**To:** line design team
**Subject:** kick-off, palletizing line for filled woven sacks

Feed, fertiliser and cement packers still stack their sacks by hand. We will offer them a complete floor-standing line: conveyors that take each sack from the bagging station, lay it down and flatten it, and a robot that stacks it on a pallet. We plan to build 30 lines a year.

**Sacks and pallets**
- Porous woven polypropylene sacks, 20 to 50 kg, up to 800 x 500 x 250 mm before flattening.
- The bagging station hands them over standing, normally leaning to the right of travel, at a height of 525 mm. They must reach the robot lying flat, lengthwise along the line.
- Pallets are 1200 x 1000 mm and 150 mm high. Loads reach 1.8 m including the pallet.
- Two pallet places, so that one can be changed while the other fills.

**Performance**
- 450 sacks an hour.
- 185 kg at the tool flange, including the gripper. The flange is ISO 9409-1-125-6-M10, because some customers fit their own tools.
- 20,000 hours before a main drive needs replacing, at the 50 kg sack.

**Site**
- Floor space 14 x 6.5 m including pallets, without the fence. Clear height 3.2 m.
- No delivered unit over 1.2 t, for the customers' forklifts.
- Abrasive dust all day. Supply is 380 V three-phase and air at 6 bar.

**Safety**
- Losing power or air must not drop the arm or the sack.
- An emergency stop at every section, at least 600 mm above the floor.

**Cost**
- Build cost under 45,000 dollars a line. Processes and suppliers are open.

The designer's answer:

## What the brief turns into

450 sacks an hour leaves 8.0 s per sack. The flange load is 185 × 9.81 = 1815 N. A 50 kg sack in a gripper of about 50 kg (estimate) makes 100 kg in daily work.

A 1200 x 1000 pallet centred 2050 mm from the robot's axis, its short side pointing outward, puts the centres of 600 x 400 sacks about 1750 to 2370 mm out. I give the flange 900 to 2400 mm of reach and 585 to 2385 mm of height. To stay clear of the frame, the controller keeps it at least 1350 mm out between 700 and 1700 mm up, and 1700 mm out above that.

## Which robot fits under 3.2 m

| Option | At the brief's limits | Verdict |
|---|---|---|
| Gantry with a vertical ram | The flange must rise to about 2.2 m, and a 1.65 m ram then stands above it: 3.85 m | Too high |
| Jointed arm, reducers at shoulder and elbow | Payload alone puts 1815 × 2.4 = 4.4 kN m on the shoulder | Another reducer of the waist's class, and one at the elbow: too dear |
| Pantograph on two ball-screw sliders | Lift screw carries 5 × 1815 = 9.1 kN; payload puts no static force on the reach screw | Chosen |

The arms are 1320 mm and the short links 220 mm, a ratio of 6. The wrist moves six times the reach slider's travel, and five times the lift slider's travel in the opposite direction. Two parallelograms of rods keep the wrist level, which saves a driven tilt axis.

## Getting a standing sack to lie lengthwise

The infeed falls 3° from the 525 mm hand-over. On the toppler, rails set further out let the leaning sack lie down sideways, its top overhanging the belt. A free-turning 300 mm polished drum holds the overhanging end back while the belt carries the foot on, so the sack swings lengthwise. A deflector guards the far side.

I could pick at toppler height, 380 mm. With sacks set down between 150 and 1650 mm up, the mean vertical move would be about 555 mm; from 935 mm it is about 375 mm. I accept a 13° incline for that. Two 50 kg sacks on it, with friction of 0.35, need 555 N × 0.0835 m = 46 N m; the gearmotor gives 72.

A driven 133 mm roller then flattens the sack. Its gap is set at 127 mm and adjusts from 100 to 235. Its nip needs a tunnel guard long enough to keep arms out.

## Holding a porous sack

Suction leaks through woven cloth, so the gripper carries the sack from below. Seven 12 mm tines per jaw drop between 60 mm rollers at 100 mm pitch, with 14 mm clear on each side.

Half a sack at a tine's tip opens a jaw with 245 N × 0.09 m = 22 N m, and a 480 N top pad adds 43. The 63 mm cylinder holds with 1870 N × 0.07 m = 131 N m. Pilot check valves trap the air if the supply fails.

## Force and torque, axis by axis

| Axis | Needs | Has |
|---|---|---|
| Lift | 9.1 kN payload + about 6.3 kN arm (estimate) = 15.4 kN | 28.4 N m × 2 × 2π / 0.02 m × 0.9 = 16 kN rated, 25 peak |
| Reach | Acceleration, friction and a share of the links' weight | 8.4 kN rated, 18 peak |
| Waist | 90° in 1.2 s: 4.65 rad/s² × about 900 kg m² = 4.2 kN m at full reach | 1.8 kN m rated, 4.9 peak |
| Wrist | Turning together with the waist: 9.0 rad/s² × about 10 kg m² = 90 N m | 155 N m rated |

The waist's hollow cycloidal reducer also carries the overturning moment. Above 100 kg at the flange the controller eases the waist, down to 90°/s at 185 kg, to stay within the bearing's 8820 N m.

The payload pushes the lift slider up. The fixed bearing is therefore at the bottom, and the screw works in tension and can't buckle. A 60 N m brake on the screw's top end holds the 49 N m of the loaded arm if the belt breaks; an optical sensor watches the belt. At 1.2 times the load this brake is too weak; a hanging arm asks for about twice, or 100 N m.

With a 50 kg sack the screw carries about 11.2 kN. Its 90 kN nut lasts (90/11.2)³ = 519 million turns, or about 35,300 h at 14,700 turns an hour. Half that rating would give 4,400 h.

The rear arm bends most at its second boss: 2.4 kN × 1.1 m = 2.64 kN m, including forearm and wrist. Two 12 mm sides and two 4 mm webs keep that near 45 N/mm².

## Making 30 a year without dies or patterns

| Pieces | Material | Process, and what it asks |
|---|---|---|
| Conveyor frames, legs, bases | Mainly S235 | Sawn channel and box, laser-cut plates, some of them folded, welded; straight lengths |
| Drums | S235 tube, S355 shafts | Turned and crowned; discs welded in |
| Sack guides, polished drum, flattening roller | 304 | Sawn, or rolled and seam-welded |
| Pedestal | Mainly S235 | Welded; its bolted-on head goes to the mill alone |
| Turning frame, sliders | Mainly S235 | Laser-cut, welded; seats milled afterwards |
| Rear arm, front link, forearm | S355 | Laser-cut boxes with turned bosses; seats bored after welding |
| Pivot pins | 42CrMo4 | Turned |
| Wrist body, gripper plate, beams, tines | 6061-T6 | Turned, laser-cut or sawn |
| Jaw arms and levers | S235 | Laser-cut, welded |
| Robot's covers | DC01, 2 mm | Laser-cut, folded |

Aluminium earns its price at the wrist: each kilogram there loads the lift screw with five.

A cast turning frame would need patterns that 30 sets don't repay. Instead, a welded column and deck are screwed between two 12 mm walls. Lift is set square to reach, then twelve dowel holes are reamed through walls and inner pieces together. Each frame is therefore a matched set.

Toppler, incline and flattener share their drums, bearings and gearmotors. Servos, reducers, screws, rails, cylinders and belts are bought.

## Keeping dust out and cables alive

The main pivots run on greased taper roller bearings behind lip seals. The levelling rods have sealed plain bearings. Cables and air rise through the reducer's 80 mm bore. The wrist's lines continue inside the front link and forearm, with free loops at the joints.

## Assembly and service

1. Weld the conveyor frames; fit drums, bearings and belts; anchor the feet.
2. Bolt the head on the pedestal, lower the reducer in, and fit the waist motor from below through the service window.
3. Build the turning frame; fit rails, sliders and screws. Each nut stays on its screw.
4. Fit each screw's pulley after its screw, and the timing belts last. The motors slide 12 mm inward, so a belt goes on without force and changes without disturbing the screw.
5. Shim and pin the arms, then add wrist, gripper, cables and covers.

## Check against the brief

| Target | Verdict |
|---|---|
| 450 sacks an hour | Planned cycle 7.1 s, or 507 an hour; the lowest layer adds about 0.15 s. To be tested with full sacks. The planned turn ends 1520 mm out at 1735 mm up, short of the nearest sack's place, and must end at least 1750 out, which also cures its breach of the controller's limit |
| 185 kg at the flange | Not shown: the lift needs 15.4 of 16 kN rated, before acceleration. The margin is thin and rests on an estimated arm weight. That weight and the mean load over a cycle must be worked out before release, and a larger motor chosen if they exceed the rating; then to be tested |
| ISO flange | Met: six M10 on a 125 mm circle, 80 mm pilot, 10 mm dowel |
| Flat, lengthwise sacks | Leaning sacks: to be tested. Missed for a sack that arrives truly upright: nothing tips it. A slanted bar on the infeed, set by trial, must lean it over |
| Sacks up to 500 wide and 250 thick | To be tested: the side pads stand 540 apart, so a sack may spread only 40 under the roller. A sack 250 thick stands higher than the roller's axis, which is 194 above the belt, and may not be drawn in. For these the roller must be raised, by trial, to a gap of at most 190: its axis then stands 256 above the belt, and the gripper's jaw bearings leave only 191 over the pick-up rollers. The axis barely clears such a sack, so the trial must show that it is drawn in and doesn't spring back above 191 |
| 1.8 m load, 150 mm pallet | Met: released above a full load, the flange is at 2185 of 2385; at the bottom the tines clear the pallet by 50 |
| Two pallet places | Met for reach: the waist turns 165° each way. The arm can also strike whoever changes a pallet; a light curtain at each place must stop it on that side, and a fence between the places must keep people from the one being filled |
| 20,000 h | Missed by calculation: the lift nut reaches about 35,300 h, but the screw's fixed bearing takes the same load on at most three of its four rows (61.5 kN), which gives only about 11,300 h. Lasting 294 million turns takes 11.2 × ∛294 = 74.5 kN, so a heavier bearing, with some margin as the arm's weight is estimated. Its journal can be about 30 mm at most, to leave a shoulder on the 40 mm screw. The waist reducer's life isn't shown either: an RV-200C is rated 1.96 kN m for 6,000 h, and its turns take up to 4.2. It must be worked out from the real turns; if it falls short, a larger reducer or slower turns are needed |
| 14 x 6.5 m, 3.2 m high | Met: about 12.7 x 5.5 m, without the separate control cabinet; elbow at most 2.9 m |
| Units under 1.2 t | Met by estimate: robot 890 kg, whole line 1.8 t |
| Dust | To be tested: the sliders' rails and ball screws have no bellows, and the rails rely on their blocks' seals. Both need bellows; whether these fold into the 48 mm left at the ends of the lift rails, after 360 mm of travel, must still be checked |
| 380 V, 6 bar | Met: all motors are 380 V types, and the jaw cylinder's 1870 N is 3117 mm² × 0.6 N/mm² |
| No drop on a failure | Brakes and check valves provided, the screw's brake too weak; to be tested |
| Stops at 600 mm or higher | Missed at the toppler, whose button is at 295, within reach of someone kneeling at its drive. The other six on the conveyors comply; the robot's belongs on the separate control cabinet, also at 600 or higher, and isn't in the model yet. The toppler needs a second button at 600 or higher |
| 45,000 dollars | Not costed: suppliers' prices and shop hours must be added up before release. Served by two screws in place of large reducers, shared conveyor parts, and no dies or patterns |

One point stays open in the gripper. The tines open outward, so a sack laid beside another is released above its neighbour and falls by about a layer. Drop trials with full sacks must show that none bursts or upsets the stack; otherwise the jaws must be redesigned to let go lower down.

None of these changes is in the model that follows:

- Holding up release: screw brake and bearing, roller guard, light curtains and the fence between the places, stop buttons for toppler and robot, leaning bar, bellows; also the sums for lift motor, waist reducer and cost, and the drop trials.
- Can follow: roller setting, end of the turn.

design.py (build123d, millimetres) builds the pieces and their assembly, and ends with product, the parts list, where each made piece names the folder of its shop programs. Its other words: bodies: what moves as one, the first standing still; joins: how the copies of a body hold; joints: a tree, each at 0 in the pose drawn; loops: pins that close a linkage; couples: gears, screws, belts and cables; cables: drawn only; order: each copy with the way it comes from, and how far; show: about six seconds of the product at work; stands: false if it is held, hung or bolted down; mounted: what a wall, door or bench holds; yearly: how many are made in a year; spec: the ratings, loads, sizes and flows of such a product; drives: what moves each axis; tools: tool points with their payload; tolerances: datums, sizes and fits that matter, by piece. Part 1 of 7:

FILE: design.py
"""Woven-sack palletizing line: infeed, toppler, incline, high section, and a four-axis pantograph robot with a clamshell gripper.

Sacks travel along +y; y = 0 is the start of the toppler.
"""

import functools
import math
from collections import defaultdict
from contextlib import contextmanager

from build123d import *


X, Y, Z = Vector(1, 0, 0), Vector(0, 1, 0), Vector(0, 0, 1)
SIDES = (1, -1)
PITCH = {3: 0.5, 4: 0.7, 5: 0.8, 6: 1, 8: 1.25, 10: 1.5, 12: 1.75, 14: 2, 16: 2, 20: 2.5}  # ISO metric coarse threads
CLEAR = {3: 3.4, 4: 4.5, 5: 5.5, 6: 6.6, 8: 9, 10: 11, 12: 13.5, 16: 17.5, 20: 22}  # ISO 273 clearance holes
LEAD_IN, LARGEST_REAMER, SEAT_TIGHT = 0.5, 25, 0.03  # the seats of outer rings are bored tight, to P7
EDGE_BREAK, END_BREAK = 0.3, 0.2  # on the cut edges that a hand meets; on open sawn ends and the drum's rims
NUT_H = {6: 5.2, 8: 6.8, 10: 8.4, 12: 10.8, 16: 14.8}  # ISO 4032
STEEL, S355, ALLOY, STAINLESS, ALUMINIUM = "mild steel S235", "structural steel S355", "alloy steel 42CrMo4", "stainless steel 304", "aluminium 6061-T6"
YELLOW, GREY, ORANGE, MAROON, BLACK = "#c48a1c paint", "#a4a6aa paint", "#f4511e paint", "#4a161c paint", "#1c1c1e paint"
SILVER, IRON, ZINC, BRIGHT, BLACKENED = "#9c9ea8 paint", "#3c474c paint", "zinc steel", "stainless steel", "blackened steel"


def polar(radius, degrees):
    return radius * math.cos(math.radians(degrees)), radius * math.sin(math.radians(degrees))


def circle_of(count, diameter, first=0.0, centre=(0, 0)):
    """Evenly spaced points on a pitch circle."""
    return [(centre[0] + u, centre[1] + v) for u, v in (polar(diameter / 2, first + 360 * k / count) for k in range(count))]


def corners(width, height, centre=(0, 0)):
    return [(centre[0] + u * width / 2, centre[1] + v * height / 2) for u in SIDES for v in SIDES]


def spaced(first, last, count):
    return [first + (last - first) * k / (count - 1) for k in range(count)]


# ---------------------------------------------------------------- Sizes of the feed line
# The yellow belt conveyors share one section. Heights are from the line through the drums' axes.
SIDE_H, SIDE_FLANGE, SIDE_WALL, WEB_X = 160, 50, 4, 325
EDGE_X = WEB_X + SIDE_FLANGE
NOSE, CHEEK_IN, SHAFT_SLOT = 110, 220, 30  # a cheek reaches so far beyond its drum, and so far inward
PLATE_T, BEARING_PLATE_IN = 10, 60
DRUM_D, DRUM_WALL, DRUM_L, DISC_T, DISC_IN = 159, 5, 630, 8, 8
CROWN = 1.25  # a drum's outer quarters fall by so much, which centres its belt
BELT_W, BELT_T, BED_T, BED_SHORT = 600, 4, 3, 100  # the bed ends so far from each drum
CROSS, CROSS_WALL, CROSS_IN = 40, 3, 260  # tubes under the bed
SHAFT_D, SHAFT_PLAY, KEY_W, KEY_H, KEY_L, KEY_SEAT = 25, 0.04, 8, 7, 56, 4  # DIN 6885 key
SHAFT_BODY_D = 40  # between the journals, where the discs are welded on
UCF_SIZE, UCF_BOLTS, UCF_FLANGE, UCF_H, INSERT_D, INSERT_Z, INSERT_GRUB = 95, 70, 14, 27, 34, (2, 36), 31.5  # UCF205
UCT_GUIDE, UCT_H, UCT_NOSE, UCT_SHIFT = 76, 89, 62, -15  # UCT205
TAKE_UP_LUG, TAKE_UP_WINDOW, TAKE_UP_ROD, TAKE_UP_ROD_END = 105, 190, 120, 164  # 34 of take-up
TAKE_UP_STRAP_W = 38  # a strap closes each of the toppler's take-up windows
TAKE_UP_STRAP_BOLTS = [(TAKE_UP_STRAP_W / 2 - NOSE, s * 58) for s in SIDES]
WORM_OFFSET, GEARBOX_HALF, GEARBOX_BOLTS, GEARBOX_OUT = 63, 53, circle_of(4, 95, 45), 45  # NMRV063
ARM_T, ANCHOR_AT, ANCHOR_D = 6, (135, -50), 30  # torque arm
SHAFT_TAIL_OUT, SHAFT_IDLE_OUT = 22, 40  # beyond the frame's edge
SHAFT_DRIVE_OUT = GEARBOX_OUT + ARM_T + 2 * GEARBOX_HALF
KEY_FROM_END = GEARBOX_HALF
SENSOR_L = 50
STOP_BOX, STOP_BOX_H, STOP_BOX_SCREWS = 72, 50, [(s * 45, 0) for s in SIDES]
DUCT_Z = 4  # the cables enter the floor duct to the cabinet

SHORT_SPAN, INCLINE_SPAN, INCLINE_ANGLE = 1780, 2740, 13
TOPPLER_Y, TOPPLER_Z = NOSE, 295
INCLINE_Y, INCLINE_Z = 2270, 292
HIGH_Y, HIGH_Z = 5190, 857
# An idle roller carries the sack over the gap between toppler and incline
BRIDGE_Y, BRIDGE_Z, BRIDGE_D, BRIDGE_HALF, BRIDGE_ROOT = (TOPPLER_Y + SHORT_SPAN + INCLINE_Y) // 2, 50, 60, WEB_X - SIDE_WALL, 150
EAR_Y, EAR_T, EAR_DROP = 155, 8, 16  # lashing eyes under the toppler's drive end

# Bases, lift links and legs
BEAM_W, BEAM_H, BEAM_WALL, BEAM_L, BEAM_TOP, RUNNER_X, FOOT_X = 100, 48, 5, 1010, 88, 272, 470
FOOT_D, FOOT_H, FOOT_STUD = 80, 24, 150
TOPPLER_BEAMS, INCLINE_BEAMS = (50, 1500), (2400, 4370)
LINK_L, LINK_W, LINK_H, LINK_X, LINK_PIN_Z, LINK_END, LUG_T, LUG_W = 410, 30, 40, 386, 126, 22, 8, 90
LINK_SIDE_T = 8
HANGER, HANGER_L, HANGER_Z = 40, LINK_X - WEB_X, -100
# The incline's upper hangers are slotted, so that the frame slides on their bolts as either end is raised
HANGER_SLOT, UPPER_HANGER_X, HANGER_NUT_T = (-15, 50), EDGE_X + PLATE_T, 20
JACK_X, JACK_Y, JACK_ROD, JACK_TOP = 348, 27, 160, TOPPLER_Z - SIDE_H / 2  # screws that carry the toppler and the incline's low end
JACK_PAD_L, JACK_PAD_T = 50, 25
LEG, LEG_WALL, LEG_X, LEG_FOOT_Z, FOOT_PLATE_T, TIE_Z = 60, 3, 345, 46, 15, 430
HIGH_LEGS, PICK_LEGS = (5510, 6880), (7200, 7830)
INCLINE_LEG_L, LEG_STEP, SLEEVE_D = 770, 60, 25
INCLINE_LEG_PIN = INCLINE_Z - BEAM_TOP + (INCLINE_BEAMS[1] - INCLINE_Y) * math.tan(math.radians(INCLINE_ANGLE)) + HANGER_Z / math.cos(math.radians(INCLINE_ANGLE))

# Guides and their clamps
SOCKET_D, SOCKET_BORE, SOCKET_L, SOCKET_BOLT, SHORT_SOCKET_L, SHORT_SOCKET_Z = 25, 17, 175, 145, 70, 50
SOCKET_X = EDGE_X + SOCKET_D / 2
POST_D, POST_L, POST_HEAD_D, POST_HEAD_UP, POST_SCREWS = 16.8, 180, 36, 18, (-8, 8)
ROD_D, ROD_L, TAB_W, TAB_H, TAB_T, TAB_BELOW = 12, 230, 25, 90, 4, 75
GUIDE_X, GUIDE_Z, GUIDE_H, GUIDE_LIP, GUIDE_T = 262, 95, 140, 20, 2
INCLINE_GUIDE, INCLINE_ROD_Z, INCLINE_CLAMPS = (800, 2750), 195, [320 + 505 * k for k in range(5)]
MOUTH_L, MOUTH_FLARE, MOUTH_ROD_L = 690, {1: 2.5, -1: 10.5}, 150  # by side; the far mouth opens beyond the deflector's face
TOPPLER_GUIDE, TOPPLER_ROD_Z, TOPPLER_CLAMPS, SPARE_SOCKETS = (1240, 2090), 215, (1526, 1804), (804, 1690)
MAST_D, MAST_Z, MAST_HEAD = 20, 125, 25
# Piece, y, length, the eye's overhang, and how far it looks below level: the toppler's hangs over the sacks, the incline's stands behind the guide
TOPPLER_MAST, INCLINE_MAST = ("Eye mast", 1735, 320, 135, 90), ("Short eye mast", 2700, 175, 100, 25)
EYE_ROD_AT, EYE_ROD_L, HIGH_EYE_Z = (-360, 6300), 320, 1000  # behind the flattening roller
DEFLECTOR_X, DEFLECTOR_Y, DEFLECTOR_L, DEFLECTOR_H, DEFLECTOR_FOOT = 372, 930, 1060, 150, 42
DEFLECTOR_SCREWS, DEFLECTOR_SCREW_X = (1000, 1600), 346
SPARE_POST_Y, SPARE_POST_Z, NEAR_SOCKET_Y = 314, 300, 1105

# Toppling rails and the polished drum
OUTRIGGERS, OUTRIGGER_L, OUTRIGGER_T, OUTRIGGER_TOP, OUTRIGGER_TIP, OUTRIGGER_FLANGE = (300, 640), 307, 5, 72, 50, 40
STRUT, STRUT_WALL, STRUT_LEAN, STRUT_HOLE, STRUT_PITCH = 30, 3, 119, 17, 30
LONG_STRUT, SHORT_STRUT = (240, 50, 166, 90), (65, 50, 100, 35)  # screw from the frame's edge and the drums' line; length above and below it
RAIL_W, RAIL_H, RAIL_WALL, LONG_RAIL, SHORT_RAIL = 30, 20, 2, (265, 1250), (20, 680)
BUMPER_D, BUMPER_H, BUMPER_T, BUMPER_AT, BUMPER_TOP = 300, 255, 1.5, (355, 1035), 662
SEAM_GAP = 0.4  # the root gap of the drum's weld
BUMPER_POST_Y, BUMPER_ARM_Z, BUMPER_ARM_T = 1205, 690, 10
BUMPER_ARM_L = math.hypot(SOCKET_X - BUMPER_AT[0], BUMPER_POST_Y - BUMPER_AT[1])
HUB_D, HUB_L, HUB_DROP, SPINDLE_D, LID_T = 55, 112, 22, 20, 2  # 6004 bearings

# Infeed
INFEED_Y, INFEED_Z, INFEED_FALL, INFEED_SPAN, INFEED_MOTOR_DIP = -145, 342, 3, 2350, 4
INFEED_X, INFEED_H, INFEED_FLANGE, INFEED_DRUM_D, INFEED_DRUM_L, INFEED_BELT_W, INFEED_BED_W = 215, 120, 20, 114, 400, 370, 380
INFEED_SIDE_IN, INFEED_SPARE_HOLE = (150, 185), 430
INFEED_LEGS, INFEED_LEG_H, INFEED_SHORT_LEG_H = (617, 1950), 450, 360
HAT_W, HAT_CROWN, HAT_DEPTH, HAT_T, HAT_BOLTS = 150, 64, 34, 3, 116
INFEED_POSTS, INFEED_POST_Z, INFEED_POST_W, INFEED_POST_T, INFEED_POST_BOLTS = (725, 2060), (-68, 348), 45, 6, (-30, 30)
INFEED_RAIL_Z, INFEED_RAIL_H, INFEED_RAIL_T, INFEED_RAIL = (154, 330), 40, 12, (-50, 2400)
SKIRT, SKIRT_H, BRACE_H, BRACE_Z, BRACE_T = (150, 480), 112, 200, 90, 5
TAIL_GUARD_X, TAIL_GUARD_TOP, TAIL_GUARD_SCREWS = 252, 50, (-70, 180)  # it closes the tail drum's nip from below, behind and both sides

# Flattening roller and pick-up rollers
PRESS_Y, PRESS_Z, PRESS_D, PRESS_L, PRESS_WALL, STAND_W, STAND_TOP = 5900, 1134, 133, 600, 3, 130, 66
PRESS_DROP = PRESS_Z - HIGH_Z
PRESS_GAP, PRESS_GAPS = PRESS_DROP - PRESS_D / 2 - DRUM_D / 2 - BELT_T, (100, 235)  # as it is set, and what the stands' slots allow
STAND_BOLTS, STAND_EDGE = (90, 70), EDGE_X + PLATE_T  # up and along the line
HEIGHT_SCREW, HEIGHT_ROD, STAND_LUG_UP = (350, 40), 190, 45
PRESS_GUARD, PRESS_GUARD_L, PRESS_MOTOR_L, PRESS_ANCHOR_Y = (130, 110), 95, 125, -80
PICK_Y, PICK_Z, PICK_L, PICK_WEB_X, PICK_FLANGE = 7110, HIGH_Z - 6, 950, 415, 40
ROLLER_Y, ROLLER_Z, ROLLER_D, ROLLER_HALF, ROLLER_PITCH, ROLLERS = 7170, 905, 60, 370, 100, 9
CHAIN_ROWS, CHAIN_W, CHAIN_T, SPROCKET_R, DRIVE_SPROCKET_R, DRIVE_DROP = (386, 404), 13.5, 7.3, 16.7, 54.4, 218  # ISO 606 06B-1 over its pins, on 13 and 38 teeth
STOP_Y, STOP_H, STOP_T = 8035, 150, 6
STUB_L, STUB_COLLAR, END_WASHER_D, END_WASHER_T = 202, (32, 30), 34, 6
STOP_EYE_Z = 60
GUARD_T, CHAIN_COVER_X, CHAIN_COVER_SCREWS = 2, 373, (125, 740)
CHAIN_COVER_L, CHAIN_TRAY_Z, HUB_SLOT = STOP_Y - PICK_Y - 8, (836, 890), 28
CHAIN_GUARD_W, CHAIN_GUARD_DEPTH, CHAIN_GUARD_LIP, CHAIN_GUARD_Z = 134, 102, 24, (-72, 80)
CHAIN_GUARD_SCREWS, CHAIN_GUARD_TOP = corners(CHAIN_GUARD_W + 28, 110), 172
FRAME_EARTH, PICK_EARTH = (48, 58), (50, 110)  # from the drive shaft

# Emergency stops: on both sides of the infeed's tail and of the flattening roller, and on the far side of the other sections.
# All stand over 600 above the floor but the toppler's, which is for those who kneel at its drive
STOP_BUTTONS = {"toppler": 1250, "incline": 1580, "flattener": 6130, "pick-up": PICK_LEGS[0]}
PICK_BUTTON_Z, INFEED_BUTTON_Y, INFEED_BUTTON_Z = 680, 2300, 285

# The tubes under each bed, from its drive drum. They stand 320 apart at most, and one lies under the flattening roller
NIP = PRESS_Y - HIGH_Y
SHORT_TUBES = spaced(CROSS_IN, NIP, 3) + spaced(NIP, SHORT_SPAN - CROSS_IN, 4)[1:]
INCLINE_TUBES, INFEED_TUBES = spaced(CROSS_IN, INCLINE_SPAN - CROSS_IN, 8), spaced(CROSS_IN, INFEED_SPAN - CROSS_IN, 7)


# ---------------------------------------------------------------- Sizes of the robot
# The robot is laid out with x forward from the waist's axis and z up. Points of the linkage are (x, z).
# Pantograph: A is the reach slider's pin, C the lift slider's, B joins the short links to the rear arm,
# D is the elbow, E joins the front link to the forearm, and F is the wrist pin: F = 6 A - 5 C.
ARM_L, RATIO = 1320, 6
SHORT_L = ARM_L / RATIO
FRONT_L = ARM_L - SHORT_L
PIN_A, PIN_C = Vector(338, 1585), Vector(70, 1602)
CHORD = math.degrees(math.atan2(PIN_A.Y - PIN_C.Y, PIN_A.X - PIN_C.X))
SPREAD = math.degrees(math.acos((PIN_A - PIN_C).length / (2 * SHORT_L)))
UPPER_ANGLE, FORE_ANGLE = CHORD + SPREAD, CHORD - SPREAD
PIN_B, PIN_D = (PIN_C + Vector(polar(length, UPPER_ANGLE)) for length in (SHORT_L, ARM_L))
PIN_E, PIN_F = (PIN_D + Vector(polar(length, FORE_ANGLE)) for length in (SHORT_L, ARM_L))
CRANK_T, CRANK_HUB_HALF = 20, 30
REAR_CRANK, FRONT_CRANK = polar(160, 145), polar(200, 33)  # the levelling parallelograms
WRIST_OUT, WRIST_DROP = 200, 215
PICK_AT = ROLLER_Y + 4.5 * ROLLER_PITCH  # the gripper's middle lies over a gap between rollers
ROBOT_Y = PICK_AT + PIN_F.X + WRIST_OUT
# The sliders' ranges put the flange 900 to 2400 out and 585 to 2385 up, and the controller leaves out the near edge of that
# rectangle. The flange stays 1350 out between 700 and 1700 up, where the gripper would meet the frame, and 1700 out
# above that, where the rear arm would meet the column. A range is given for each slider alone
# The waist has its full speed with a sack in the gripper. Above 100 kg at the flange the controller eases it, down to 90 degrees a second
# at 185 kg, which keeps the overturning moment within the 8820 N m of the reducer's bearing.
WAIST_RANGE, REACH_RANGE, LIFT_RANGE, WRIST_RANGE = [-165, 165], [-163, 87], [-220, 140], [-180, 180]

# Pedestal
PLINTH, PLINTH_H, PLINTH_T, PLINTH_FLANGE, PLINTH_WALL, ANCHORS = 770, 135, 20, 45, 6, (322, 190)
PEDESTAL, PEDESTAL_H, PEDESTAL_T, CORNER, PANEL_T, PANEL_IN = 580, 964, 25, 80, 6, 8
POST_CAP_T, HEAD_BOLTS = 25, corners(PEDESTAL - CORNER, PEDESTAL - CORNER)  # the pedestal's head is machined by itself and bolted on
WINDOW = (380, 270, 790)  # width, sill and head of the service opening
PLUGS, PLUG_SCREWS, AIR_INLET, BASE_EARTH = [(-90, 300), (90, 300)], corners(32, 103), (0, 300), (-150, 300)  # Han 16B
AIR_GAUGE = (125, 850)
SEAT_D, SEAT_H, CABLE_BORE, WAIST_MOTOR_X = 400, 25, 80, 112
RV200_PILOT, RV200_FLANGE, RV200_H, RV200_OUTPUT = 300, (368, 30), 77, 280
RV200_BOLTS, RV200_OUTPUT_BOLTS = circle_of(12, 338, 15), circle_of(6, 240, 30)
WAIST_STOP_R, WAIST_STOP_Z, STOP_BLOCK, WIDE_BUFFER, BUFFER = 255, 985, (40, 30), (40, 25), (30, 35)
CRASH_BUFFER = (63, 63)
# The stop lug is a T of mild steel, screwed on. In a runaway its stem bends over the block at about 30 kN, within the reducer's
# momentary 9800 N m. It takes up about 1.5 kJ and the motor's braking the rest; the block stays straight, and the lug is renewed
STOP_LUG_T, STOP_STEM, STOP_BAR, STOP_LUG_SCREWS, STOP_BLOCK_H = 25, 26, (150, 24), (-62, -32, 32, 62), 36
# Two switches look up at the stop lug, whose edge covers them half a degree beyond the range
STOP_LUG_Z, WAIST_SWITCH_OUT = PEDESTAL_H + 4, 2
WAIST_SWITCHES = [polar(WAIST_STOP_R, s * (WAIST_RANGE[1] + 0.5 + math.degrees(STOP_STEM / 2 / WAIST_STOP_R))) for s in SIDES]

# Servo motors: flange, its thickness, pilot, bolt circle, bolt, shaft, shaft's length, key
SERVO_80, SERVO_130, SERVO_180 = (80, 8, 70, 90, 6, 19, 35, 6), (130, 12, 110, 145, 8, 22, 58, 8), (180, 18, 114.3, 200, 12, 35, 79, 10)
WAIST_SERVO_L, REACH_SERVO_L, LIFT_SERVO_L, WRIST_SERVO_L = 290, 290, 280, 135

# Turning frame but for its covers. Column and deck have their rail beds, bearing seats and edges milled after welding.
# They and the turntable are screwed between the two walls and set square; the dowel holes are reamed through both at once
TABLE_Z = PEDESTAL_H + SEAT_H + RV200_H
TABLE_T, TABLE_FRONT, FRAME_REAR, FRAME_TOP, FRAME_HALF, WALL_T, FRAME_T = 24, 280, -350, 1930, 224, 12, 20
SKIM, TABLE_SEAT, WALL_LIP = 1, 160, 15  # seats are milled flat by SKIM; TABLE_SEAT is half the width of the reducer's
FLOOR_Z, INNER_HALF = TABLE_Z + TABLE_T, FRAME_HALF - WALL_T
SHELF_Z, HEAD_Z, COLUMN_X, COLUMN_GAP, TONGUE_X = 1215, FRAME_TOP - FRAME_T, -60, 54, (14, 24)
DECK_Z, DECK_REAR, CROSS_WALL_X, FRONT_X, FRONT_LOW, RAIL_BED_T = 1370, 50, 230, 668, 1180, 19
FACED_T, RELIEF = FRAME_T - 2, (3, 13)  # what is left of a plate under a faced seat; the notch in which an edge's cutter runs out
LIFT_SCREW_X, REACH_SCREW_Z, BELT_SPAN, MOTOR_SLOT = -90, 1418, 160.6, (12, 4)  # a motor slides so far in, to take the belt, and so far out
LIFT_RAIL_Y, LIFT_RAIL, REACH_RAIL_Y, REACH_RAIL, RAIL_PITCH = 86, (1226, 680), 175, (60, 600), 80  # start and length
RAIL_END, DATUM_D, DATUM_L, DATUM_OUT = 20, 8, 16, 5  # each rail is pushed against two dowels
HGR_W, HGR_H, BLOCK_W, BLOCK_L, BLOCK_H, BLOCK_BOLTS = 28, 26, 90, 97, 42, (52, 72)  # HGW30CC
LIFT_BLOCKS, REACH_BLOCKS = (-70, 70), (-10, 147)
TENSION_Y, TENSION_UP, TENSION_GAP, TENSION_SCREW_L = {"reach": 52, "lift": 78}, 9, MOTOR_SLOT[0] + 2, 40  # two screws push each motor out, and keep it there
NUT_BARS = {"reach": (20, 10), "lift": (24, 12)}  # width and thickness of the tapped bars that bridge a motor's slots
# A fixed bearing is a cartridge that goes in from its plate's outer face. It reaches FIXED_IN beyond the inner one.
FIXED_PILOT, FIXED_FLANGE, FIXED_BOLTS, FIXED_SINK, FIXED_IN = 85, (120, 10), circle_of(6, 102), 6, {"reach": 30, "lift": 45}
FIXED_END, PILOT_PLAY = FIXED_SINK - FRAME_T - FIXED_FLANGE[1], 0.03  # the pilots of bought units lie in H7 seats
SUPPORT_PILOT, SUPPORT_D, SUPPORT_FLANGE, SUPPORT_BOLTS = 63, 98, (79, 14), circle_of(4, 80, 45)  # FF25
SUPPORT_SPIGOT, SUPPORT_RACE, SUPPORT_COLLAR_D = 10, (-5, 10), 32
BRAKE_D, BRAKE_H, BRAKE_SEAT_H, BRAKE_HUB_L, BRAKE_BOLTS = 165, 66, 30, 36, circle_of(3, 145, 90)  # size 14, on the lift screw's top end
HEAD_BORE, BRAKE_SEAT_FLOOR = 96, 8  # the lift screw goes in through this bore, with its nut on it
JOURNAL_D, PULLEY_SEAT_D, PULLEY_Z, PULLEY_W, PULLEY_D, TIMING_BELT_W = 25, 20, -31, 38, (64.8, 131), 30  # HTD 8M, 26 and 52 teeth
SCREW_LOCKNUT, SCREW_KEY, SCREW_KEY_SEAT, KEY_TIGHT = (38, 7), (6, 6, 32), 3.5, 0.02  # KM5; DIN 6885, in a P9 seat
LEAD, NUT_FLANGE_T, BRACKET_T, NUT_SEAT = 20, 14, 25, 50  # NUT_SEAT: half the width that is skimmed
REACH_NUT, LIFT_NUT = (32, 50, 80, circle_of(4, 65, 45), 75), (40, 63, 93, circle_of(4, 78, 45), 108)  # screw, body, flange, bolts, length
LIFT_PLATE_X, LIFT_PLATE_HALF, LIFT_PLATE_H, LIFT_TAB, LIFT_NOTCH = COLUMN_X + BLOCK_H, 133, 120, 7, 30
SLIDER_STOCK, LIFT_RIB = 25, 40  # the sliders' faces are milled down from this plate; half the width of the spine that stays for the nut's bracket
LIFT_RIB_X, BRACKET_Z, BRACKET_ROOT = LIFT_PLATE_X + FRAME_T - SLIDER_STOCK, PIN_C.Y + 8, 31
GUSSET_L, GUSSET_H, GUSSET_T, GUSSET_Y, GUSSET_SPLAY = 90, 80, 8, 25, 11  # two under the bracket, which part to pass the nut
STRIKER, STRIKER_T = 64, 10  # it meets the upper buffer 5 beyond the range, and 43 before steel meets steel
# At the rear, two strikers meet their buffers 6 beyond the range, and squeeze them 44 before the nut could touch anything.
SLIDER_WALL_X, SLIDER_TOP, CHEEK_Y = 134, 1500, 165
SLIDER_Z = DECK_Z + BLOCK_H
LIFT_BUFFER, REAR_BUFFERS, FRONT_BUFFERS = (LIFT_PLATE_X + FRAME_T / 2, 0), [(s * 80, 1420) for s in SIDES], [(s * REACH_RAIL_Y, 1422) for s in SIDES]
# An overtravel switch stands beside a rail. The steel body of a block passes 2 above it, 3 beyond the range and before the buffer.
BLOCK_BODY, OVERTRAVEL, SWITCH_Y, SWITCH_OUT = 70, 3, 24, 4
LIFT_SWITCHES, REACH_SWITCHES = (
    [pin + end + block + s * (BLOCK_BODY / 2 + OVERTRAVEL) for end, block, s in zip(ends, blocks, (-1, 1))]
    for pin, ends, blocks in ((PIN_C.Y, LIFT_RANGE, LIFT_BLOCKS), (PIN_A.X, REACH_RANGE, REACH_BLOCKS))
)
TABLE_SCREWS = [-325 + 70 * k for k in range(9)]  # from the walls into the edges of turntable, column and deck
SHELF_SCREWS, COLUMN_SCREWS = (-320, -230, -140), [1240 + 155 * k for k in range(5)]
DECK_SCREWS, CROSS_WALL_SCREWS, FRONT_PLATE_SCREWS, WALL_SCREW_DEPTH = [75 + 125 * k for k in range(5)], (1160, 1300), (1215, 1320), 22
WALL_FOOT_SCREWS = [(x, TABLE_Z + TABLE_T / 2) for x in TABLE_SCREWS]
WALL_SCREWS = (
    [(x, SHELF_Z - FRAME_T / 2) for x in SHELF_SCREWS]
    + [(COLUMN_X - RAIL_BED_T / 2, z) for z in COLUMN_SCREWS]
    + [(x, DECK_Z - RAIL_BED_T / 2) for x in DECK_SCREWS]
    + [(CROSS_WALL_X - FRAME_T / 2, z) for z in CROSS_WALL_SCREWS]
    + [(FRONT_X + FRAME_T / 2, z) for z in FRONT_PLATE_SCREWS]
)
WALL_SINK, WALL_DOWEL = (20, 6), (10, 30)  # the screws' heads lie sunk under the covers, and have play
TABLE_DOWELS, COLUMN_DOWELS, DECK_DOWELS = (-290, 200), (1320, 1780), (165, 540)
WALL_DOWELS = (
    [(x, TABLE_Z + TABLE_T / 2) for x in TABLE_DOWELS]
    + [(COLUMN_X - RAIL_BED_T / 2, z) for z in COLUMN_DOWELS]
    + [(x, DECK_Z - RAIL_BED_T / 2) for x in DECK_DOWELS]
)
SHIELD_X, SHIELD_HALF, SHIELD_H, SHIELD_T = -18, 95, 60, 3
BELT_EYE, TURRET_EARTH, CLIP_AT, CLIP_SCREW, CLIP_OUT = (-140, -58), (175, 0), (-80, 1440), -108, 17
COVER_T, COVER_STEP, COVER_LOW, COVER_NOSE, COVER_BROW, COVER_LIP, GUARD_FRONT = 2, 256, 1345, (800, 1620), 300, 22, 760
COVER_KNOBS = [(-325, z) for z in (1740, 1590, 1340)]
COVER_SCREWS = [(-325, 1115), (220, 1115), (-85, 1885), (40, 1357), (350, 1357), (640, 1357)]
HOOD_FRONT, HOOD_REAR_SCREWS, HOOD_TOP_SCREWS = 40, (1150, 1500, 1850), (-110,)
BRAKE_LEAD_X, BRAKE_LEAD_HOLE = LIFT_SCREW_X - BRAKE_D / 2 - 30, 12
NOSE_TOP, NOSE_SCREWS = 1495, (-150, 150)
BOARD_AT, BOARD_SIZE, BOARD_HOLES, BOARD_T, BOARD_UP = (115, -140), (134, 80), corners(122, 68), 1.6, 10
ROOF_Z, ROOF_MARGIN = 1220, 15  # over the board
TRUNK_SOCKET, GRIPPER_SOCKET, SWITCH_SOCKETS = (-23, 28), (33, 28), [(22 * k - 44, -28) for k in range(5)]  # on the board

# Links and pivots
PIVOT_D, PIN_PLAY, PIN_HEAD, PIN_THREAD, LOCKNUT = 40, 0.02, (50, 8), 35, (52, 8)  # KM7
PIN_FLATS = 41
TAPER_D, TAPER_W, BOSS_D, SEAL_T, BUSH_D, BUSH_L, BALL_W = 68, 19, 84, 3, 64, 15, 15  # 32008 and 6008; SEAL_T is the gap beside a boss
LIP_SEAL_D, LIP_SEAL_W, BOSS_BORE, NIPPLE_LEAN, NIPPLE_WAY = 50, 8, 60, 60, 28  # DIN 3760 seal; a nipple between webs leans toward a hole in one
TAPER_DEPTH = LIP_SEAL_W + TAPER_W
PIVOT_SEAT = TAPER_D - SEAT_TIGHT
SHORT_LINK_R, SHORT_BEARING_D, SHORT_BEARING_W = 52, 80, 18  # 6208
FORE_HALF, FORE_SIDE_T, FORE_BOSS, FORE_R, WEB_T, WEB_IN = 65, 5, 72, (55, 75, 55), 4, 3.5
UPPER_IN, UPPER_SIDE_T, UPPER_BOSS, UPPER_R, WEB_START = FORE_BOSS + SEAL_T, 12, 89, 50, 50
FORK_L, FRONT_FORK_BACK, REAR_FORK_BACK, WEB_HORN = 255, 170, 100, 70  # the webs stop so far from the fork's pin, where the forearm lets them
LUG_IN, LUG_R = UPPER_BOSS + SEAL_T, 38
# Each fork is faced after welding. Its link goes in with room to spare, and shims chosen to the measured gaps fill that before the pin goes in.
SHIM_T, EYE_STOCK, CHEEK_BUSH_OUT = 1.5, 2.5, 2
CONE_SPARE = 0.4  # on each end of a cone spacer, until it is ground to its bearings
CHEEK_BUSH_Y, CHEEK_BUSH_L = CHEEK_Y - CHEEK_BUSH_OUT, FRAME_T + 2 * CHEEK_BUSH_OUT
FORK_HALF, LUG_HALF, CHEEK_HALF = UPPER_IN + BUSH_L, LUG_IN + FRAME_T, CHEEK_BUSH_Y + CHEEK_BUSH_L
LIFT_LUG_T, WRIST_CHEEK_T = FRAME_T + 2 * EYE_STOCK, BUSH_L + 2 * EYE_STOCK
ROD_PIN_D, ROD_SPACER, ROD_PIN_L, ROD_TUBE_D, ROD_EYE_R, ROD_EYE_L, ROD_EYE_T = 20, 10, 35, 32, 34, 55, 20
ROD_BEARING_D, ROD_BEARING_W, ROD_BALL_D, ROD_BALL_W = 35, 12, 29, 16  # ISO 12240-1 GE20
ROD_PIN_IN, ROD_BOSS_L, SHOULDER, CIRCLIP = ROD_PIN_L - ROD_BALL_W - ROD_SPACER, 33, 2, (37, 1.6, 1.5)  # DIN 472 35: its groove's diameter and width, and its thickness
ROD_PLANE = CHEEK_Y - ROD_SPACER - ROD_BALL_W / 2
CRANK_OUT = ROD_PLANE - ROD_BALL_W / 2 - ROD_SPACER
CABLE_HOLE, FRONT_LINK_HOLES, FOREARM_HOLES = 54, (260, 640), (470, 1000)  # the forearm's are from E: under it, and on top

# Wrist
CUP_D, CUP_H, RV40_PILOT, RV40_FLANGE, RV40_H, RV40_BOLTS, RV40_OUTPUT_BOLTS = 210, 50, 160, (190, 20), 50, circle_of(8, 175, 22.5), circle_of(6, 60)
TOOL_D, TOOL_T, TOOL_PILOT, TOOL_RECESS, TOOL_BOLTS, TOOL_DOWEL = 160, 28, 80, 8, circle_of(6, 125), polar(62.5, 30)  # ISO 9409-1-125-6-M10
RV40_SPIGOT, TOOL_COUNTERBORE = 35, 11
HORN_D, PLUG_D = 40, 25
CUP_Z = TOOL_T + RV40_H - WRIST_DROP

# Gripper: x across the sack, y along it, z = 0 at the tool flange. Its two halves are alike, turned half round
GRIP_PLATE, GRIP_PLATE_T, GRIP_BOLT_X = (180, 220), 15, 100
GRIP_BEAM_Y, GRIP_BEAM_L, GRIP_BEAM_W, GRIP_BEAM_H, GRIP_BEAM_WALL = 200, 730, 40, 80, 5
BEAM_SLEEVE_D, RIVET_NUT_D = 16, 9
GRIP_LOW = -GRIP_PLATE_T - GRIP_BEAM_H
PILLOW_H, PILLOW_FOOT, PILLOW_BOLTS, JAW_SHAFT_D, JAW_SHAFT_HALF = 33, 14, 95, 20, 219  # UCP204
JAW_X, JAW_Z, JAW_ARM_Y, JAW_PLATE_T, JAW_LEVER, JAW_LEVER_Y, JAW_LEVER_T, JAW_STROKE = 200, GRIP_LOW - PILLOW_H, 150, 10, (19, 70), 110, 15, 49
TINES, TINE_T, TINE_X, TINE_TIP, TINE_TOP, TINE_SEAT, TINE_SCREWS = 7, 12, (275, 300), 110, -185, -358, (-198, -222)
JAW_BAR_H, JAW_BAR_L, JAW_BAR_T = 50, 630, 8
RAM_BORE, RAM_SQUARE, RAM_L, RAM_BODY = 63, 75, 362, (32, 203)  # ISO 15552, from the rear pin, with the rod out
CLEVIS_PIN_D, CLEVIS_W, CLEVIS_GAP, ROD_FORK_W, ROD_FORK_GAP = 16, 70, 40.4, 32, 16  # MP2 clevis and ISO 8140 fork
PLAIN_BUSH, RAM_EYE, E_CLIP = (18, 15), (30, 40), (12, 23, 1.3)
RAM_X, RAM_Z = JAW_X + JAW_LEVER[0] - RAM_L, JAW_Z + JAW_LEVER[1]
PAD_RAM, PAD_STROKE, PAD_SIZE, PAD_T, PAD_RAM_BOLTS, PAD_SCREWS = (112, 48, 187), 150, (260, 160), 6, corners(42, 44, (0, -55)), (-20, 20)
STRIPPER_X, STRIPPER_Z, STRIPPER_L, STRIPPER_T = 270, (-312, -228), 700, 3  # 540 between the side pads
STRIPPER_FLARE, TINE_NOTCH = (32, 30), 20  # the length and the angle of the fingers that open the mouth to 572
STRAP_W, STRAP_T, STRAP_Z, STRAP_SCREWS, STRAP_TRAVEL = 24, 6, -55, (215, 283), 50  # each pad can be set so far in, for narrow sacks
VALVES_X, VALVE_SCREWS, VALVES_H, RAM_PORTS, PAD_PORTS, PORT_H = 145, (-62, 62), 50, (52, 183), (75, -80), 10


# ---------------------------------------------------------------- Modelling helpers
PIECES, MAKERS, FEATURES = {}, {}, {}
NOTED = []  # the stock and the machined features of the piece that is being built
BASE, HANGING = (Align.CENTER, Align.CENTER, Align.MIN), (Align.CENTER, Align.CENTER, Align.MAX)


def register(name, entry):
    def keep(build):
        @functools.cache
        def make():
            NOTED.clear()
            shape = build()
            FEATURES[name] = list(NOTED)
            threads = [f["thread"] for f in NOTED if "thread" in f]
            if threads:
                entry["threads"] = threads
            return shape

        PIECES[name], MAKERS[name] = entry, make
        return make

    return keep


def made(name, material, finish):
    """Enters a piece that the shop makes."""
    return register(name, {"folder": name.lower().replace(" ", "_").replace("-", "_"), "material": material, "finish": finish})


def bought(name, sold_as, finish, grams, material="steel", **more):
    """Enters a bought unit, or one part of it."""
    return register(name, {"bought": sold_as, "finish": finish, "material": material, "grams": grams, **more})


def at(x=0.0, y=0.0, z=0.0, up=Z, along=None):
    """A place by its origin, the way of its z axis and the way of its x axis."""
    return Plane((x, y, z), x_dir=along or (Y if abs(up.X) > 0.9 else X), z_dir=up).location


def on_face(point, face, way):
    """A point of a face that looks along an axis: (y, z) across x, (x, z) across y, (x, y) across z."""
    u, v = point
    return (face, u, v) if way.X else (u, face, v) if way.Y else (u, v, face)


def outline(points, on=Plane.XY):
    """A polygon; a third number rounds that corner."""
    with BuildSketch(on) as sketch:
        Polygon(*[p[:2] for p in points], align=None)
        for u, v, radius in (p for p in points if len(p) > 2 and p[2]):
            fillet(sketch.vertices().sort_by_distance((u, v, 0))[0], radius)
    return sketch.sketch


def oblong(x0, x1, y0, y1, radius=0, on=Plane.XY):
    return outline([(x0, y0, radius), (x1, y0, radius), (x1, y1, radius), (x0, y1, radius)], on)


def wrapped(circles, on=Plane.XY):
    """The outline that a band takes round circles (x, y, radius), listed counter-clockwise."""
    normals = []
    for (x0, y0, r0), (x1, y1, r1) in zip(circles, circles[1:] + circles[:1]):
        normals.append(math.degrees(math.atan2(y1 - y0, x1 - x0) - math.acos((r0 - r1) / math.hypot(x1 - x0, y1 - y0))))
    rim = lambda c, angle: Vector(c[0], c[1]) + Vector(polar(c[2], angle))
    with BuildSketch(on) as sketch:
        with BuildLine():
            for k, c in enumerate(circles):
                sweep = (normals[k] - normals[k - 1]) % 360
                ThreePointArc(rim(c, normals[k - 1]), rim(c, normals[k - 1] + sweep / 2), rim(c, normals[k]))
                Line(rim(c, normals[k]), rim(circles[(k + 1) % len(circles)], normals[k]))
        make_face()
    return sketch.sketch


def folded(path, thick, on=Plane.XY):
    """The section of a sheet that is folded along path and lies to its left; the inner radius is 1.5 thicknesses."""
    points = [Vector(p) for p in path]
    runs = [(b - a).normalized() for a, b in zip(points, points[1:])]
    lefts = [Z.cross(run) * thick for run in runs]
    near, far = [path[0]], [tuple(points[0] + lefts[0])[:2]]
    for k in range(1, len(path) - 1):
        radii = (2.5 * thick, 1.5 * thick)[:: 1 if runs[k - 1].cross(runs[k]).Z > 0 else -1]
        near.append((*path[k], radii[0]))
        far.append((*tuple(points[k] + (lefts[k - 1] + lefts[k]) / (1 + runs[k - 1].dot(runs[k])))[:2], radii[1]))
    NOTED.append({"kind": "fold", "thick": thick})
    return outline(near + [path[-1], tuple(points[-1] + lefts[-1])[:2]] + far[::-1], on)


def plate(sketch, thick):
    """A flat blank on z = 0."""
    NOTED.append({"kind": "plate", "thick": thick})
    extrude(sketch, amount=thick, dir=Z)


def cut_out(sketch):
    """A window or notch right through, square to its sketch."""
    extrude(sketch, amount=3000, both=True, mode=Mode.SUBTRACT)


def slots(width, ends, on=Plane.XY):
    """Round-ended slots, each from one centre to the other."""
    for a, b in ends:
        cut_out(wrapped([(*a, width / 2), (*b, width / 2)], on))


def milled_slots(width, ends):
    """Slots that are too narrow for the laser."""
    slots(width, ends)
    NOTED.append({"kind": "slots", "w": width, "ends": ends})


def break_edges(blank, thick, size=EDGE_BREAK, where=lambda edge: True):
    """The cut edges on both faces of a flat or folded blank are broken."""
    NOTED.append({"kind": "blank", "shape": blank})
    narrow = lambda face: 2 * face.area < 1.01 * thick * sum(edge.length for edge in face.edges())
    cut = {edge for face in blank.faces() if narrow(face) for edge in face.edges()}
    chamfer([edge for face in blank.faces() if not narrow(face) for edge in face.edges() if edge in cut and not edge.is_closed and where(edge)], size)


def break_ends(length):
    """The burr is taken off both ends of a sawn length, inside and out."""
    ends = length.faces().sort_by(Axis.Z)
    chamfer(ends[0].edges() + ends[-1].edges(), END_BREAK)


def stock(length, start=0.0, **section):
    """A length of bar, tube, angle or channel along z."""
    NOTED.append({"kind": "stock", "section": section, "from": start, "to": start + length})
    shape, w, h, d, wall, r = (section.get(key, 0) for key in ("type", "w", "h", "d", "wall", "r"))
    with BuildSketch(Plane.XY.offset(start)) as sketch:
        if shape in ("round", "tube"):
            Circle(d / 2)
            if wall:
                Circle(d / 2 - wall, mode=Mode.SUBTRACT)
        elif shape in ("rect", "box"):
            RectangleRounded(w, h, r) if r else Rectangle(w, h)
            if wall:
                RectangleRounded(w - 2 * wall, h - 2 * wall, r - wall, mode=Mode.SUBTRACT)
        elif shape == "angle":
            Polygon((0, 0), (w, 0), (w, wall), (wall, wall), (wall, h), (0, h), align=None)
        else:
            Polygon((-w / 2, 0), (w / 2, 0), (w / 2, h), (w / 2 - wall, h), (w / 2 - wall, wall), (wall - w / 2, wall), (wall - w / 2, h), (-w / 2, h), align=None)
    extrude(sketch.sketch, amount=length, dir=Z)


def bevelled(z, angle, end):
    """The start (end = -1) or the end (1) of a length is sawn back by this angle on its +y side."""
    rise = 100 * math.tan(math.radians(angle)) * end
    cut_out(outline([(-100, z + rise), (100, z - rise), (100, z + 100 * end), (-100, z + 100 * end)], Plane.YZ))
    NOTED.append({"kind": "bevel", "end": end, "at": z, "angle": -end * angle})


def box_tube(length, w, h, wall, start=0.0):
    stock(length, start, type="box", w=w, h=h, wall=wall, r=2 * wall)


def turned(steps, bore=(), edge=LEAD_IN):
    """A round piece about z. steps and bore: (diameter, from z, to z), in rising z; each outside corner is chamfered by edge."""

    def side(rows, out):
        line = []
        for k, (d, z0, z1) in enumerate(rows):
            r = d / 2
            for z, other, inward in ((z0, rows[k - 1] if k else None, 1), (z1, rows[k + 1] if k + 1 < len(rows) else None, -1)):
                proud = other is None or out * (d - other[0]) > 4 * edge
                line += [(r - out * edge, z), (r, z + inward * edge)][::inward] if proud else [(r, z)]
        return line

    revolved(side(steps, 1), side(bore, -1))


def revolved(outside, inside=()):
    """A round piece from its outer and its inner line, each (radius, z) in rising z."""
    inside = list(inside) or [(0, outside[0][1]), (0, outside[-1][1])]
    NOTED.append({"kind": "turned", "outside": list(outside), "inside": inside})
    revolve(outline(list(outside) + inside[::-1], Plane.XZ), Axis.Z)


def block(x0, x1, y0, y1, z0, z1, radius=0, mode=Mode.ADD):
    """A box between two corners, with its upright edges rounded."""
    extrude(oblong(x0, x1, y0, y1, radius, Plane.XY.offset(z0)), amount=z1 - z0, dir=Z, mode=mode)


def barrel(d, start, end, points=((0, 0),), way=Z, mode=Mode.ADD):
    """Cylinders along an axis, from start to end."""
    with Locations(*[at(*on_face(p, min(start, end), way), up=way) for p in points]):
        Cylinder(d / 2, abs(end - start), align=BASE, mode=mode)


def holes(d, points, face, depth=None, way=Z, kind="hole"):
    """Holes into the face that looks along way, to the plane through the origin unless a depth is given."""
    depth = depth or abs(face)
    with Locations(*[at(*on_face(p, face, way), up=way) for p in points]):
        Cylinder(d / 2, depth, align=HANGING, mode=Mode.SUBTRACT)
    NOTED.extend({"kind": kind, "d": d, "at": on_face(p, face, way), "way": tuple(way), "depth": depth} for p in points)


def bored(d, points, face, depth=None, way=Z, far=0):
    """Fits: reamed, with a lead-in at the mouth, or bored, with one at each end."""
    holes(d, points, face, depth, way, "bore")
    for level, out in [(face, way)] + [(far, -way)] * (d > LARGEST_REAMER):
        with Locations(*[at(*on_face(p, level, way), up=out) for p in points]):
            Cone(d / 2 - LEAD_IN, d / 2 + LEAD_IN, 2 * LEAD_IN, align=HANGING, mode=Mode.SUBTRACT)


def pilot_seat(d, point, face, depth, way=Z):
    """An H7 seat right through, with a lead-in at its mouth."""
    holes(d, [point], face, depth, way, "bore")
    with Locations(at(*point, face, way)):
        Cone(d / 2 - LEAD_IN, d / 2 + LEAD_IN, 2 * LEAD_IN, align=HANGING, mode=Mode.SUBTRACT)


def blind_bored(d, points, face, depth, way=Z):
    """Reamed holes that end in the drill's point."""
    bored(d, points, face, depth, way)
    for feature in NOTED[-len(points) :]:
        feature["blind"] = True
        with Locations(at(*(Vector(feature["at"]) - way * depth), up=-way)):
            Cone(d / 2, 0, 0.3 * d, align=BASE, mode=Mode.SUBTRACT)


def bearing_seat(d, point, thick, shoulder=(SHOULDER, 3), groove=None):
    """A seat in the top of a plate, down to a shoulder (thickness, height). groove: a circlip's diameter, its width, and how far it is from the shoulder."""
    floor, step = shoulder
    holes(d - 2 * step, [point], thick)
    barrel(d, floor, thick, [point], mode=Mode.SUBTRACT)
    with Locations((*point, thick)):
        Cone(d / 2 - LEAD_IN, d / 2 + LEAD_IN, 2 * LEAD_IN, align=HANGING, mode=Mode.SUBTRACT)
    if groove:
        barrel(groove[0], floor + groove[2], floor + groove[2] + groove[1], [point], mode=Mode.SUBTRACT)
    NOTED.append({"kind": "recess", "d": d, "at": (*point, thick), "way": tuple(Z), "depth": thick - floor, "groove": groove})


def tooling_holes(points, face):
    """For the screws that hold a large blank on the mill's table."""
    holes(CLEAR[6], points, face, kind="tooling")


def tapped(d, points, face, depth=None, way=Z, blind=False, pitch=None):
    """Tapped holes at the major diameter; a blind one is drilled three pitches deeper."""
    holes(d, points, face, depth, way, "tap")
    pitch = pitch or PITCH[d]
    core, run_out = d - pitch, 3 * pitch
    for feature in NOTED[-len(points) :]:
        bottom = Vector(feature["at"]) - way * feature["depth"]
        feature.update(blind=blind, thread={"male": False, "d": d, "pitch": pitch, "from": feature["at"], "to": tuple(bottom)})
        if blind:
            with Locations(at(*bottom, up=-way)):
                Cylinder(core / 2, run_out, align=BASE, mode=Mode.SUBTRACT)
            with Locations(at(*(bottom - way * run_out), up=-way)):
                Cone(core / 2, 0, 0.3 * core, align=BASE, mode=Mode.SUBTRACT)


def threaded(d, start, end, pitch=None, male=True):
    """A thread on the z axis, left at its major diameter."""
    NOTED.append({"kind": "thread", "thread": {"male": male, "d": d, "pitch": pitch or PITCH[d], "from": (0, 0, start), "to": (0, 0, end)}})


def keyseat(shaft_d, middle, key=(KEY_W, KEY_H, KEY_L), depth=KEY_SEAT):
    """A DIN 6885 keyseat on the +y side of a shaft along z."""
    (width, height, length), floor = key, shaft_d / 2 - depth
    ends = [(0, middle + s * (length - width) / 2, width / 2) for s in SIDES]
    extrude(wrapped(ends, Plane.XZ.offset(-floor)), amount=height, dir=Y, mode=Mode.SUBTRACT)
    NOTED.append({"kind": "keyseat", "w": width, "floor": floor, "top": shaft_d / 2, "from": ends[1][1], "to": ends[0][1]})


def keyed_bore(shaft_d, z0, z1, key=KEY_W):
    """The bore and keyway of a bought hub."""
    barrel(shaft_d + SHAFT_PLAY, z0, z1, mode=Mode.SUBTRACT)
    block(-key / 2 - 0.02, key / 2 + 0.02, 0, shaft_d / 2 + KEY_H - KEY_SEAT + 0.3, z0, z1, mode=Mode.SUBTRACT)


def faced(stock_thick):
    """The top face of a blank is milled down from this thickness."""
    NOTED.append({"kind": "faced", "thick": stock_thick})

def skimmed(x0, x1, face, depth, way=Z):
    """A strip right across a plate, between two x, is milled flat."""
    block(x0, x1, -3000, 3000, *sorted((face, face - way.Z * depth)), mode=Mode.SUBTRACT)
    NOTED.append({"kind": "skim", "from": x0, "to": x1, "at": (0, 0, face), "depth": depth, "way": tuple(way)})


def spanner_flats(across, z0, z1):
    for s in SIDES:
        block(-across, across, *sorted((s * across / 2, s * across)), z0, z1, mode=Mode.SUBTRACT)
    NOTED.append({"kind": "flats", "across": across, "from": z0, "to": z1})


def band(wheels, thick, width):
    """An endless belt or chain round wheels (x, y, radius), centred on z = 0."""
    extrude(wrapped([(x, y, r + thick) for x, y, r in wheels]), amount=width / 2, both=True)
    cut_out(wrapped(wheels))


# ---------------------------------------------------------------- Standard parts
HEXAGON = {6: (10, 4), 8: (13, 5.3), 10: (16, 6.4), 12: (18, 7.5), 16: (24, 10), 20: (30, 12.5)}  # ISO 4017: across flats, head height
SOCKET_HEAD = {3: (5.5, 2.5), 4: (7, 3), 5: (8.5, 4), 6: (10, 5), 8: (13, 6), 10: (16, 8), 12: (18, 10), 16: (24, 14)}  # ISO 4762: head, key
WASHERS = {12: (13, 24, 2.5)}  # ISO 7089: bore, outside, thickness
BALL_BEARINGS = {6004: (20, 42, 12, 27)}  # bore, outside, width, inner ring's outside


def hexagon(across, z0, z1, mode=Mode.ADD):
    with BuildSketch(Plane.XY.offset(z0)) as sketch:
        RegularPolygon(across / 2, 6, major_radius=False)
    extrude(sketch.sketch, amount=z1 - z0, dir=Z, mode=mode)


@functools.cache
def make_bolt(d, length):
    with BuildPart() as p:
        barrel(d, -length, 0)
        hexagon(HEXAGON[d][0], 0, HEXAGON[d][1])
    return p.part


@functools.cache
def make_cap_screw(d, length):
    with BuildPart() as p:
        barrel(d, -length, 0)
        barrel(SOCKET_HEAD[d][0], 0, d)
        hexagon(SOCKET_HEAD[d][1], 0.45 * d, d, Mode.SUBTRACT)
    return p.part


@functools.cache
def make_button_screw(d, length):
    with BuildPart() as p:
        revolved([(d / 2, -length), (d / 2, 0), (0.875 * d, 0), (0.875 * d, 0.1 * d), (0.7 * d, 0.36 * d), (0.4 * d, 0.55 * d)])
        hexagon(0.65 * d, 0.2 * d, d, Mode.SUBTRACT)
    return p.part


@functools.cache
def make_washer(d):
    bore, outside, thick = WASHERS[d]
    with BuildPart() as p:
        barrel(outside, 0, thick)
        holes(bore, [(0, 0)], thick)
    return p.part


@functools.cache
def make_e_clip(groove, outside, thick):
    """It opens toward +x."""
    with BuildPart() as p:
        barrel(outside, 0, thick)
        holes(groove, [(0, 0)], thick)
        block(0, outside, -0.425 * groove, 0.425 * groove, 0, thick, mode=Mode.SUBTRACT)
    return p.part


@functools.cache
def make_set_screw(d, length):
    with BuildPart() as p:
        revolved([(d / 2 - 0.6, -length), (d / 2, 0.6 - length), (d / 2, 0)])
        hexagon(d / 2, -0.39 * d, 0, Mode.SUBTRACT)
    return p.part


@functools.cache
def make_stud(d, length):
    with BuildPart() as p:
        barrel(d, -length, 0)
    return p.part


@functools.cache
def make_dowel(d, length):
    with BuildPart() as p:
        turned([(d, 0, length)], edge=d / 10)
    return p.part


@functools.cache
def make_nut(d):
    with BuildPart() as p:
        hexagon(HEXAGON[d][0], 0, NUT_H[d])
        holes(d, [(0, 0)], NUT_H[d])
    return p.part


@functools.cache
def make_lock_nut(d):
    with BuildPart() as p:
        hexagon(HEXAGON[d][0], 0, NUT_H[d])
        barrel(1.3 * d, NUT_H[d], NUT_H[d] + 0.3 * d)  # the collar with its nylon ring
        holes(d, [(0, 0)], NUT_H[d] + 0.3 * d)
    return p.part


@functools.cache
def make_ball_ring(number, outer):
    bore, outside, width, middle = BALL_BEARINGS[number]
    with BuildPart() as p:
        barrel(outside if outer else middle, 0, width)
        holes(middle + 0.2 if outer else bore, [(0, 0)], width)
    return p.part


def standard(name, sold_as, make, *sizes):
    PIECES[name], MAKERS[name] = {"bought": sold_as}, functools.partial(make, *sizes)
    return name


def bolt(d, length):
    return standard(f"Bolt M{d}x{length}", f"ISO4017 M{d}x{length}", make_bolt, d, length)


def cap_screw(d, length):
    return standard(f"Cap screw M{d}x{length}", f"ISO4762 M{d}x{length}", make_cap_screw, d, length)


def button_screw(d, length):
    return standard(f"Button screw M{d}x{length}", f"ISO7380 M{d}x{length}", make_button_screw, d, length)


def washer(d):
    return standard(f"Washer M{d}", f"ISO7089 M{d}", make_washer, d)


def e_clip():
    return standard(f"E-clip {E_CLIP[0]}", f"DIN6799 {E_CLIP[0]}", make_e_clip, *E_CLIP)


def set_screw(d, length):
    return standard(f"Set screw M{d}x{length}", f"ISO4026 M{d}x{length}", make_set_screw, d, length)


def stud(d, length):
    return standard(f"Stud M{d}x{length}", f"ROD M{d}x{length}", make_stud, d, length)


def dowel(d, length):
    return standard(f"Dowel {d}x{length}", f"ISO2338 {d}x{length}", make_dowel, d, length)


def nut(d):
    return standard(f"Nut M{d}", f"ISO4032 M{d}", make_nut, d)


def lock_nut(d):
    return standard(f"Lock nut M{d}", f"ISO7040 M{d}", make_lock_nut, d)


def ball_bearing(number):
    """The names of its outer and its inner ring."""
    return [standard(f"Bearing {number} {ring} ring", f"BEARING {number}", make_ball_ring, number, ring == "outer") for ring in ("outer", "inner")]


# ---------------------------------------------------------------- Bought units of the feed line
def bearing_insert(shift):
    with BuildPart() as p:
        barrel(INSERT_D, INSERT_Z[0] + shift, INSERT_Z[1] + shift)
        tapped(6, [(0, INSERT_GRUB + shift)], INSERT_D / 2, (INSERT_D - SHAFT_D) / 2 + 0.8, Y)
        barrel(SHAFT_D + SHAFT_PLAY, INSERT_Z[0] + shift, INSERT_Z[1] + shift, mode=Mode.SUBTRACT)
    return p.part


@bought("Flange bearing", "UCF205 flange bearing unit", IRON, 640, "cast iron")
def make_flange_bearing():
    with BuildPart() as p:
        block(-UCF_SIZE / 2, UCF_SIZE / 2, -UCF_SIZE / 2, UCF_SIZE / 2, 0, UCF_FLANGE, 12)
        revolved([(36, UCF_FLANGE), (32, UCF_H)])
        holes(INSERT_D + 0.2, [(0, 0)], UCF_H)
        holes(12, corners(UCF_BOLTS, UCF_BOLTS), UCF_FLANGE)
    return p.part


@bought("Flange bearing insert", "UCF205 flange bearing unit", "steel", 105)
def make_flange_bearing_insert():
    return bearing_insert(0)


@bought("Take-up bearing", "UCT205 take-up bearing unit", IRON, 690, "cast iron")
def make_take_up_bearing():
    with BuildPart() as p:
        block(-26, 26, -UCT_H / 2, UCT_H / 2, -12, 12, 3)
        barrel(70, -12, 12)
        block(20, UCT_NOSE, -25, 25, -12, 12, 5)
        for s in SIDES:
            block(-30, 30, s * UCT_GUIDE / 2, s * UCT_H, -PLATE_T / 2 - 0.3, PLATE_T / 2 + 0.3, mode=Mode.SUBTRACT)
        holes(INSERT_D + 0.2, [(0, 0)], 12, 24)
        tapped(16, [(0, 0)], UCT_NOSE, 24, X)
    return p.part


@bought("Take-up bearing insert", "UCT205 take-up bearing unit", "steel", 105)
def make_take_up_bearing_insert():
    return bearing_insert(UCT_SHIFT)


GEARMOTOR = "geared motor 380 V 0.55 kW, NMRV063 worm gear 25:1"
GEARMOTOR_GLAND = (150, WORM_OFFSET + 76, 50)


@bought("Gearmotor", GEARMOTOR, SILVER, 13000, "aluminium")
def make_gearmotor():
    """The output lies along z and the motor along +x."""
    axis, flange, fins, cowl = (WORM_OFFSET, 0), 95, (112, 262), 345
    with BuildPart() as p:
        block(-72, 72, -72, 102, -GEARBOX_HALF + 2, GEARBOX_HALF - 2, 8)
        for s in SIDES:
            block(-60, 60, -60, 30, s * 42, s * GEARBOX_HALF, 10, Mode.SUBTRACT)
            block(-60, 60, 42, 90, s * 42, s * GEARBOX_HALF, 10, Mode.SUBTRACT)
        barrel(112, -GEARBOX_HALF, GEARBOX_HALF)
        barrel(84, 60, flange, [axis], X)
        barrel(140, flange, fins[0], [axis], X)
        barrel(12, flange - 5, flange, circle_of(4, 115, 45, axis), X)  # the heads of the flange's bolts
        ribs = [polar(r, 15 * k + a) for k in range(24) for r, a in ((52, -2.5), (63, -1.2), (63, 1.2), (52, 2.5))]
        extrude(outline(ribs, Plane((fins[0], *axis), x_dir=Y, z_dir=X)), amount=fins[1] - fins[0], dir=X)
        barrel(132, fins[1], cowl, [axis], X)
        fillet(p.edges().filter_by(GeomType.CIRCLE).sort_by(Axis.X)[-1], 14)
        holes(9, [(WORM_OFFSET + 13 * u, 13 * v) for u in range(-3, 4) for v in range(-3, 4) if u * u + v * v < 11], cowl, 6, X)
        block(130, 220, WORM_OFFSET + 45, WORM_OFFSET + 90, -40, 40, 4)
        block(127, 223, WORM_OFFSET + 90, WORM_OFFSET + 104, -43, 43, 5)
        barrel(22, -GEARMOTOR_GLAND[2], GEARMOTOR_GLAND[2], [GEARMOTOR_GLAND[:2]])
        holes(45.4, [(0, 0)], GEARBOX_HALF, 2 * GEARBOX_HALF)
        barrel(70.4, -20.1, 20.1, mode=Mode.SUBTRACT)
        for s in SIDES:
            holes(72, [(0, 0)], s * GEARBOX_HALF, 4, Z * s)  # the oil seals lie sunk in their rings
            tapped(8, GEARBOX_BOLTS, s * GEARBOX_HALF, 16, Z * s)
    return p.part


@bought("Gearmotor output", GEARMOTOR, BLACKENED, 1600)
def make_gearmotor_output():
    with BuildPart() as p:
        barrel(45, -GEARBOX_HALF, GEARBOX_HALF)
        barrel(70, -20, 20)
        keyed_bore(SHAFT_D, -GEARBOX_HALF, GEARBOX_HALF)
    return p.part


PRESS_MOTOR = "shaft-mounted geared motor 380 V 0.2 kW, hypoid 20:1"
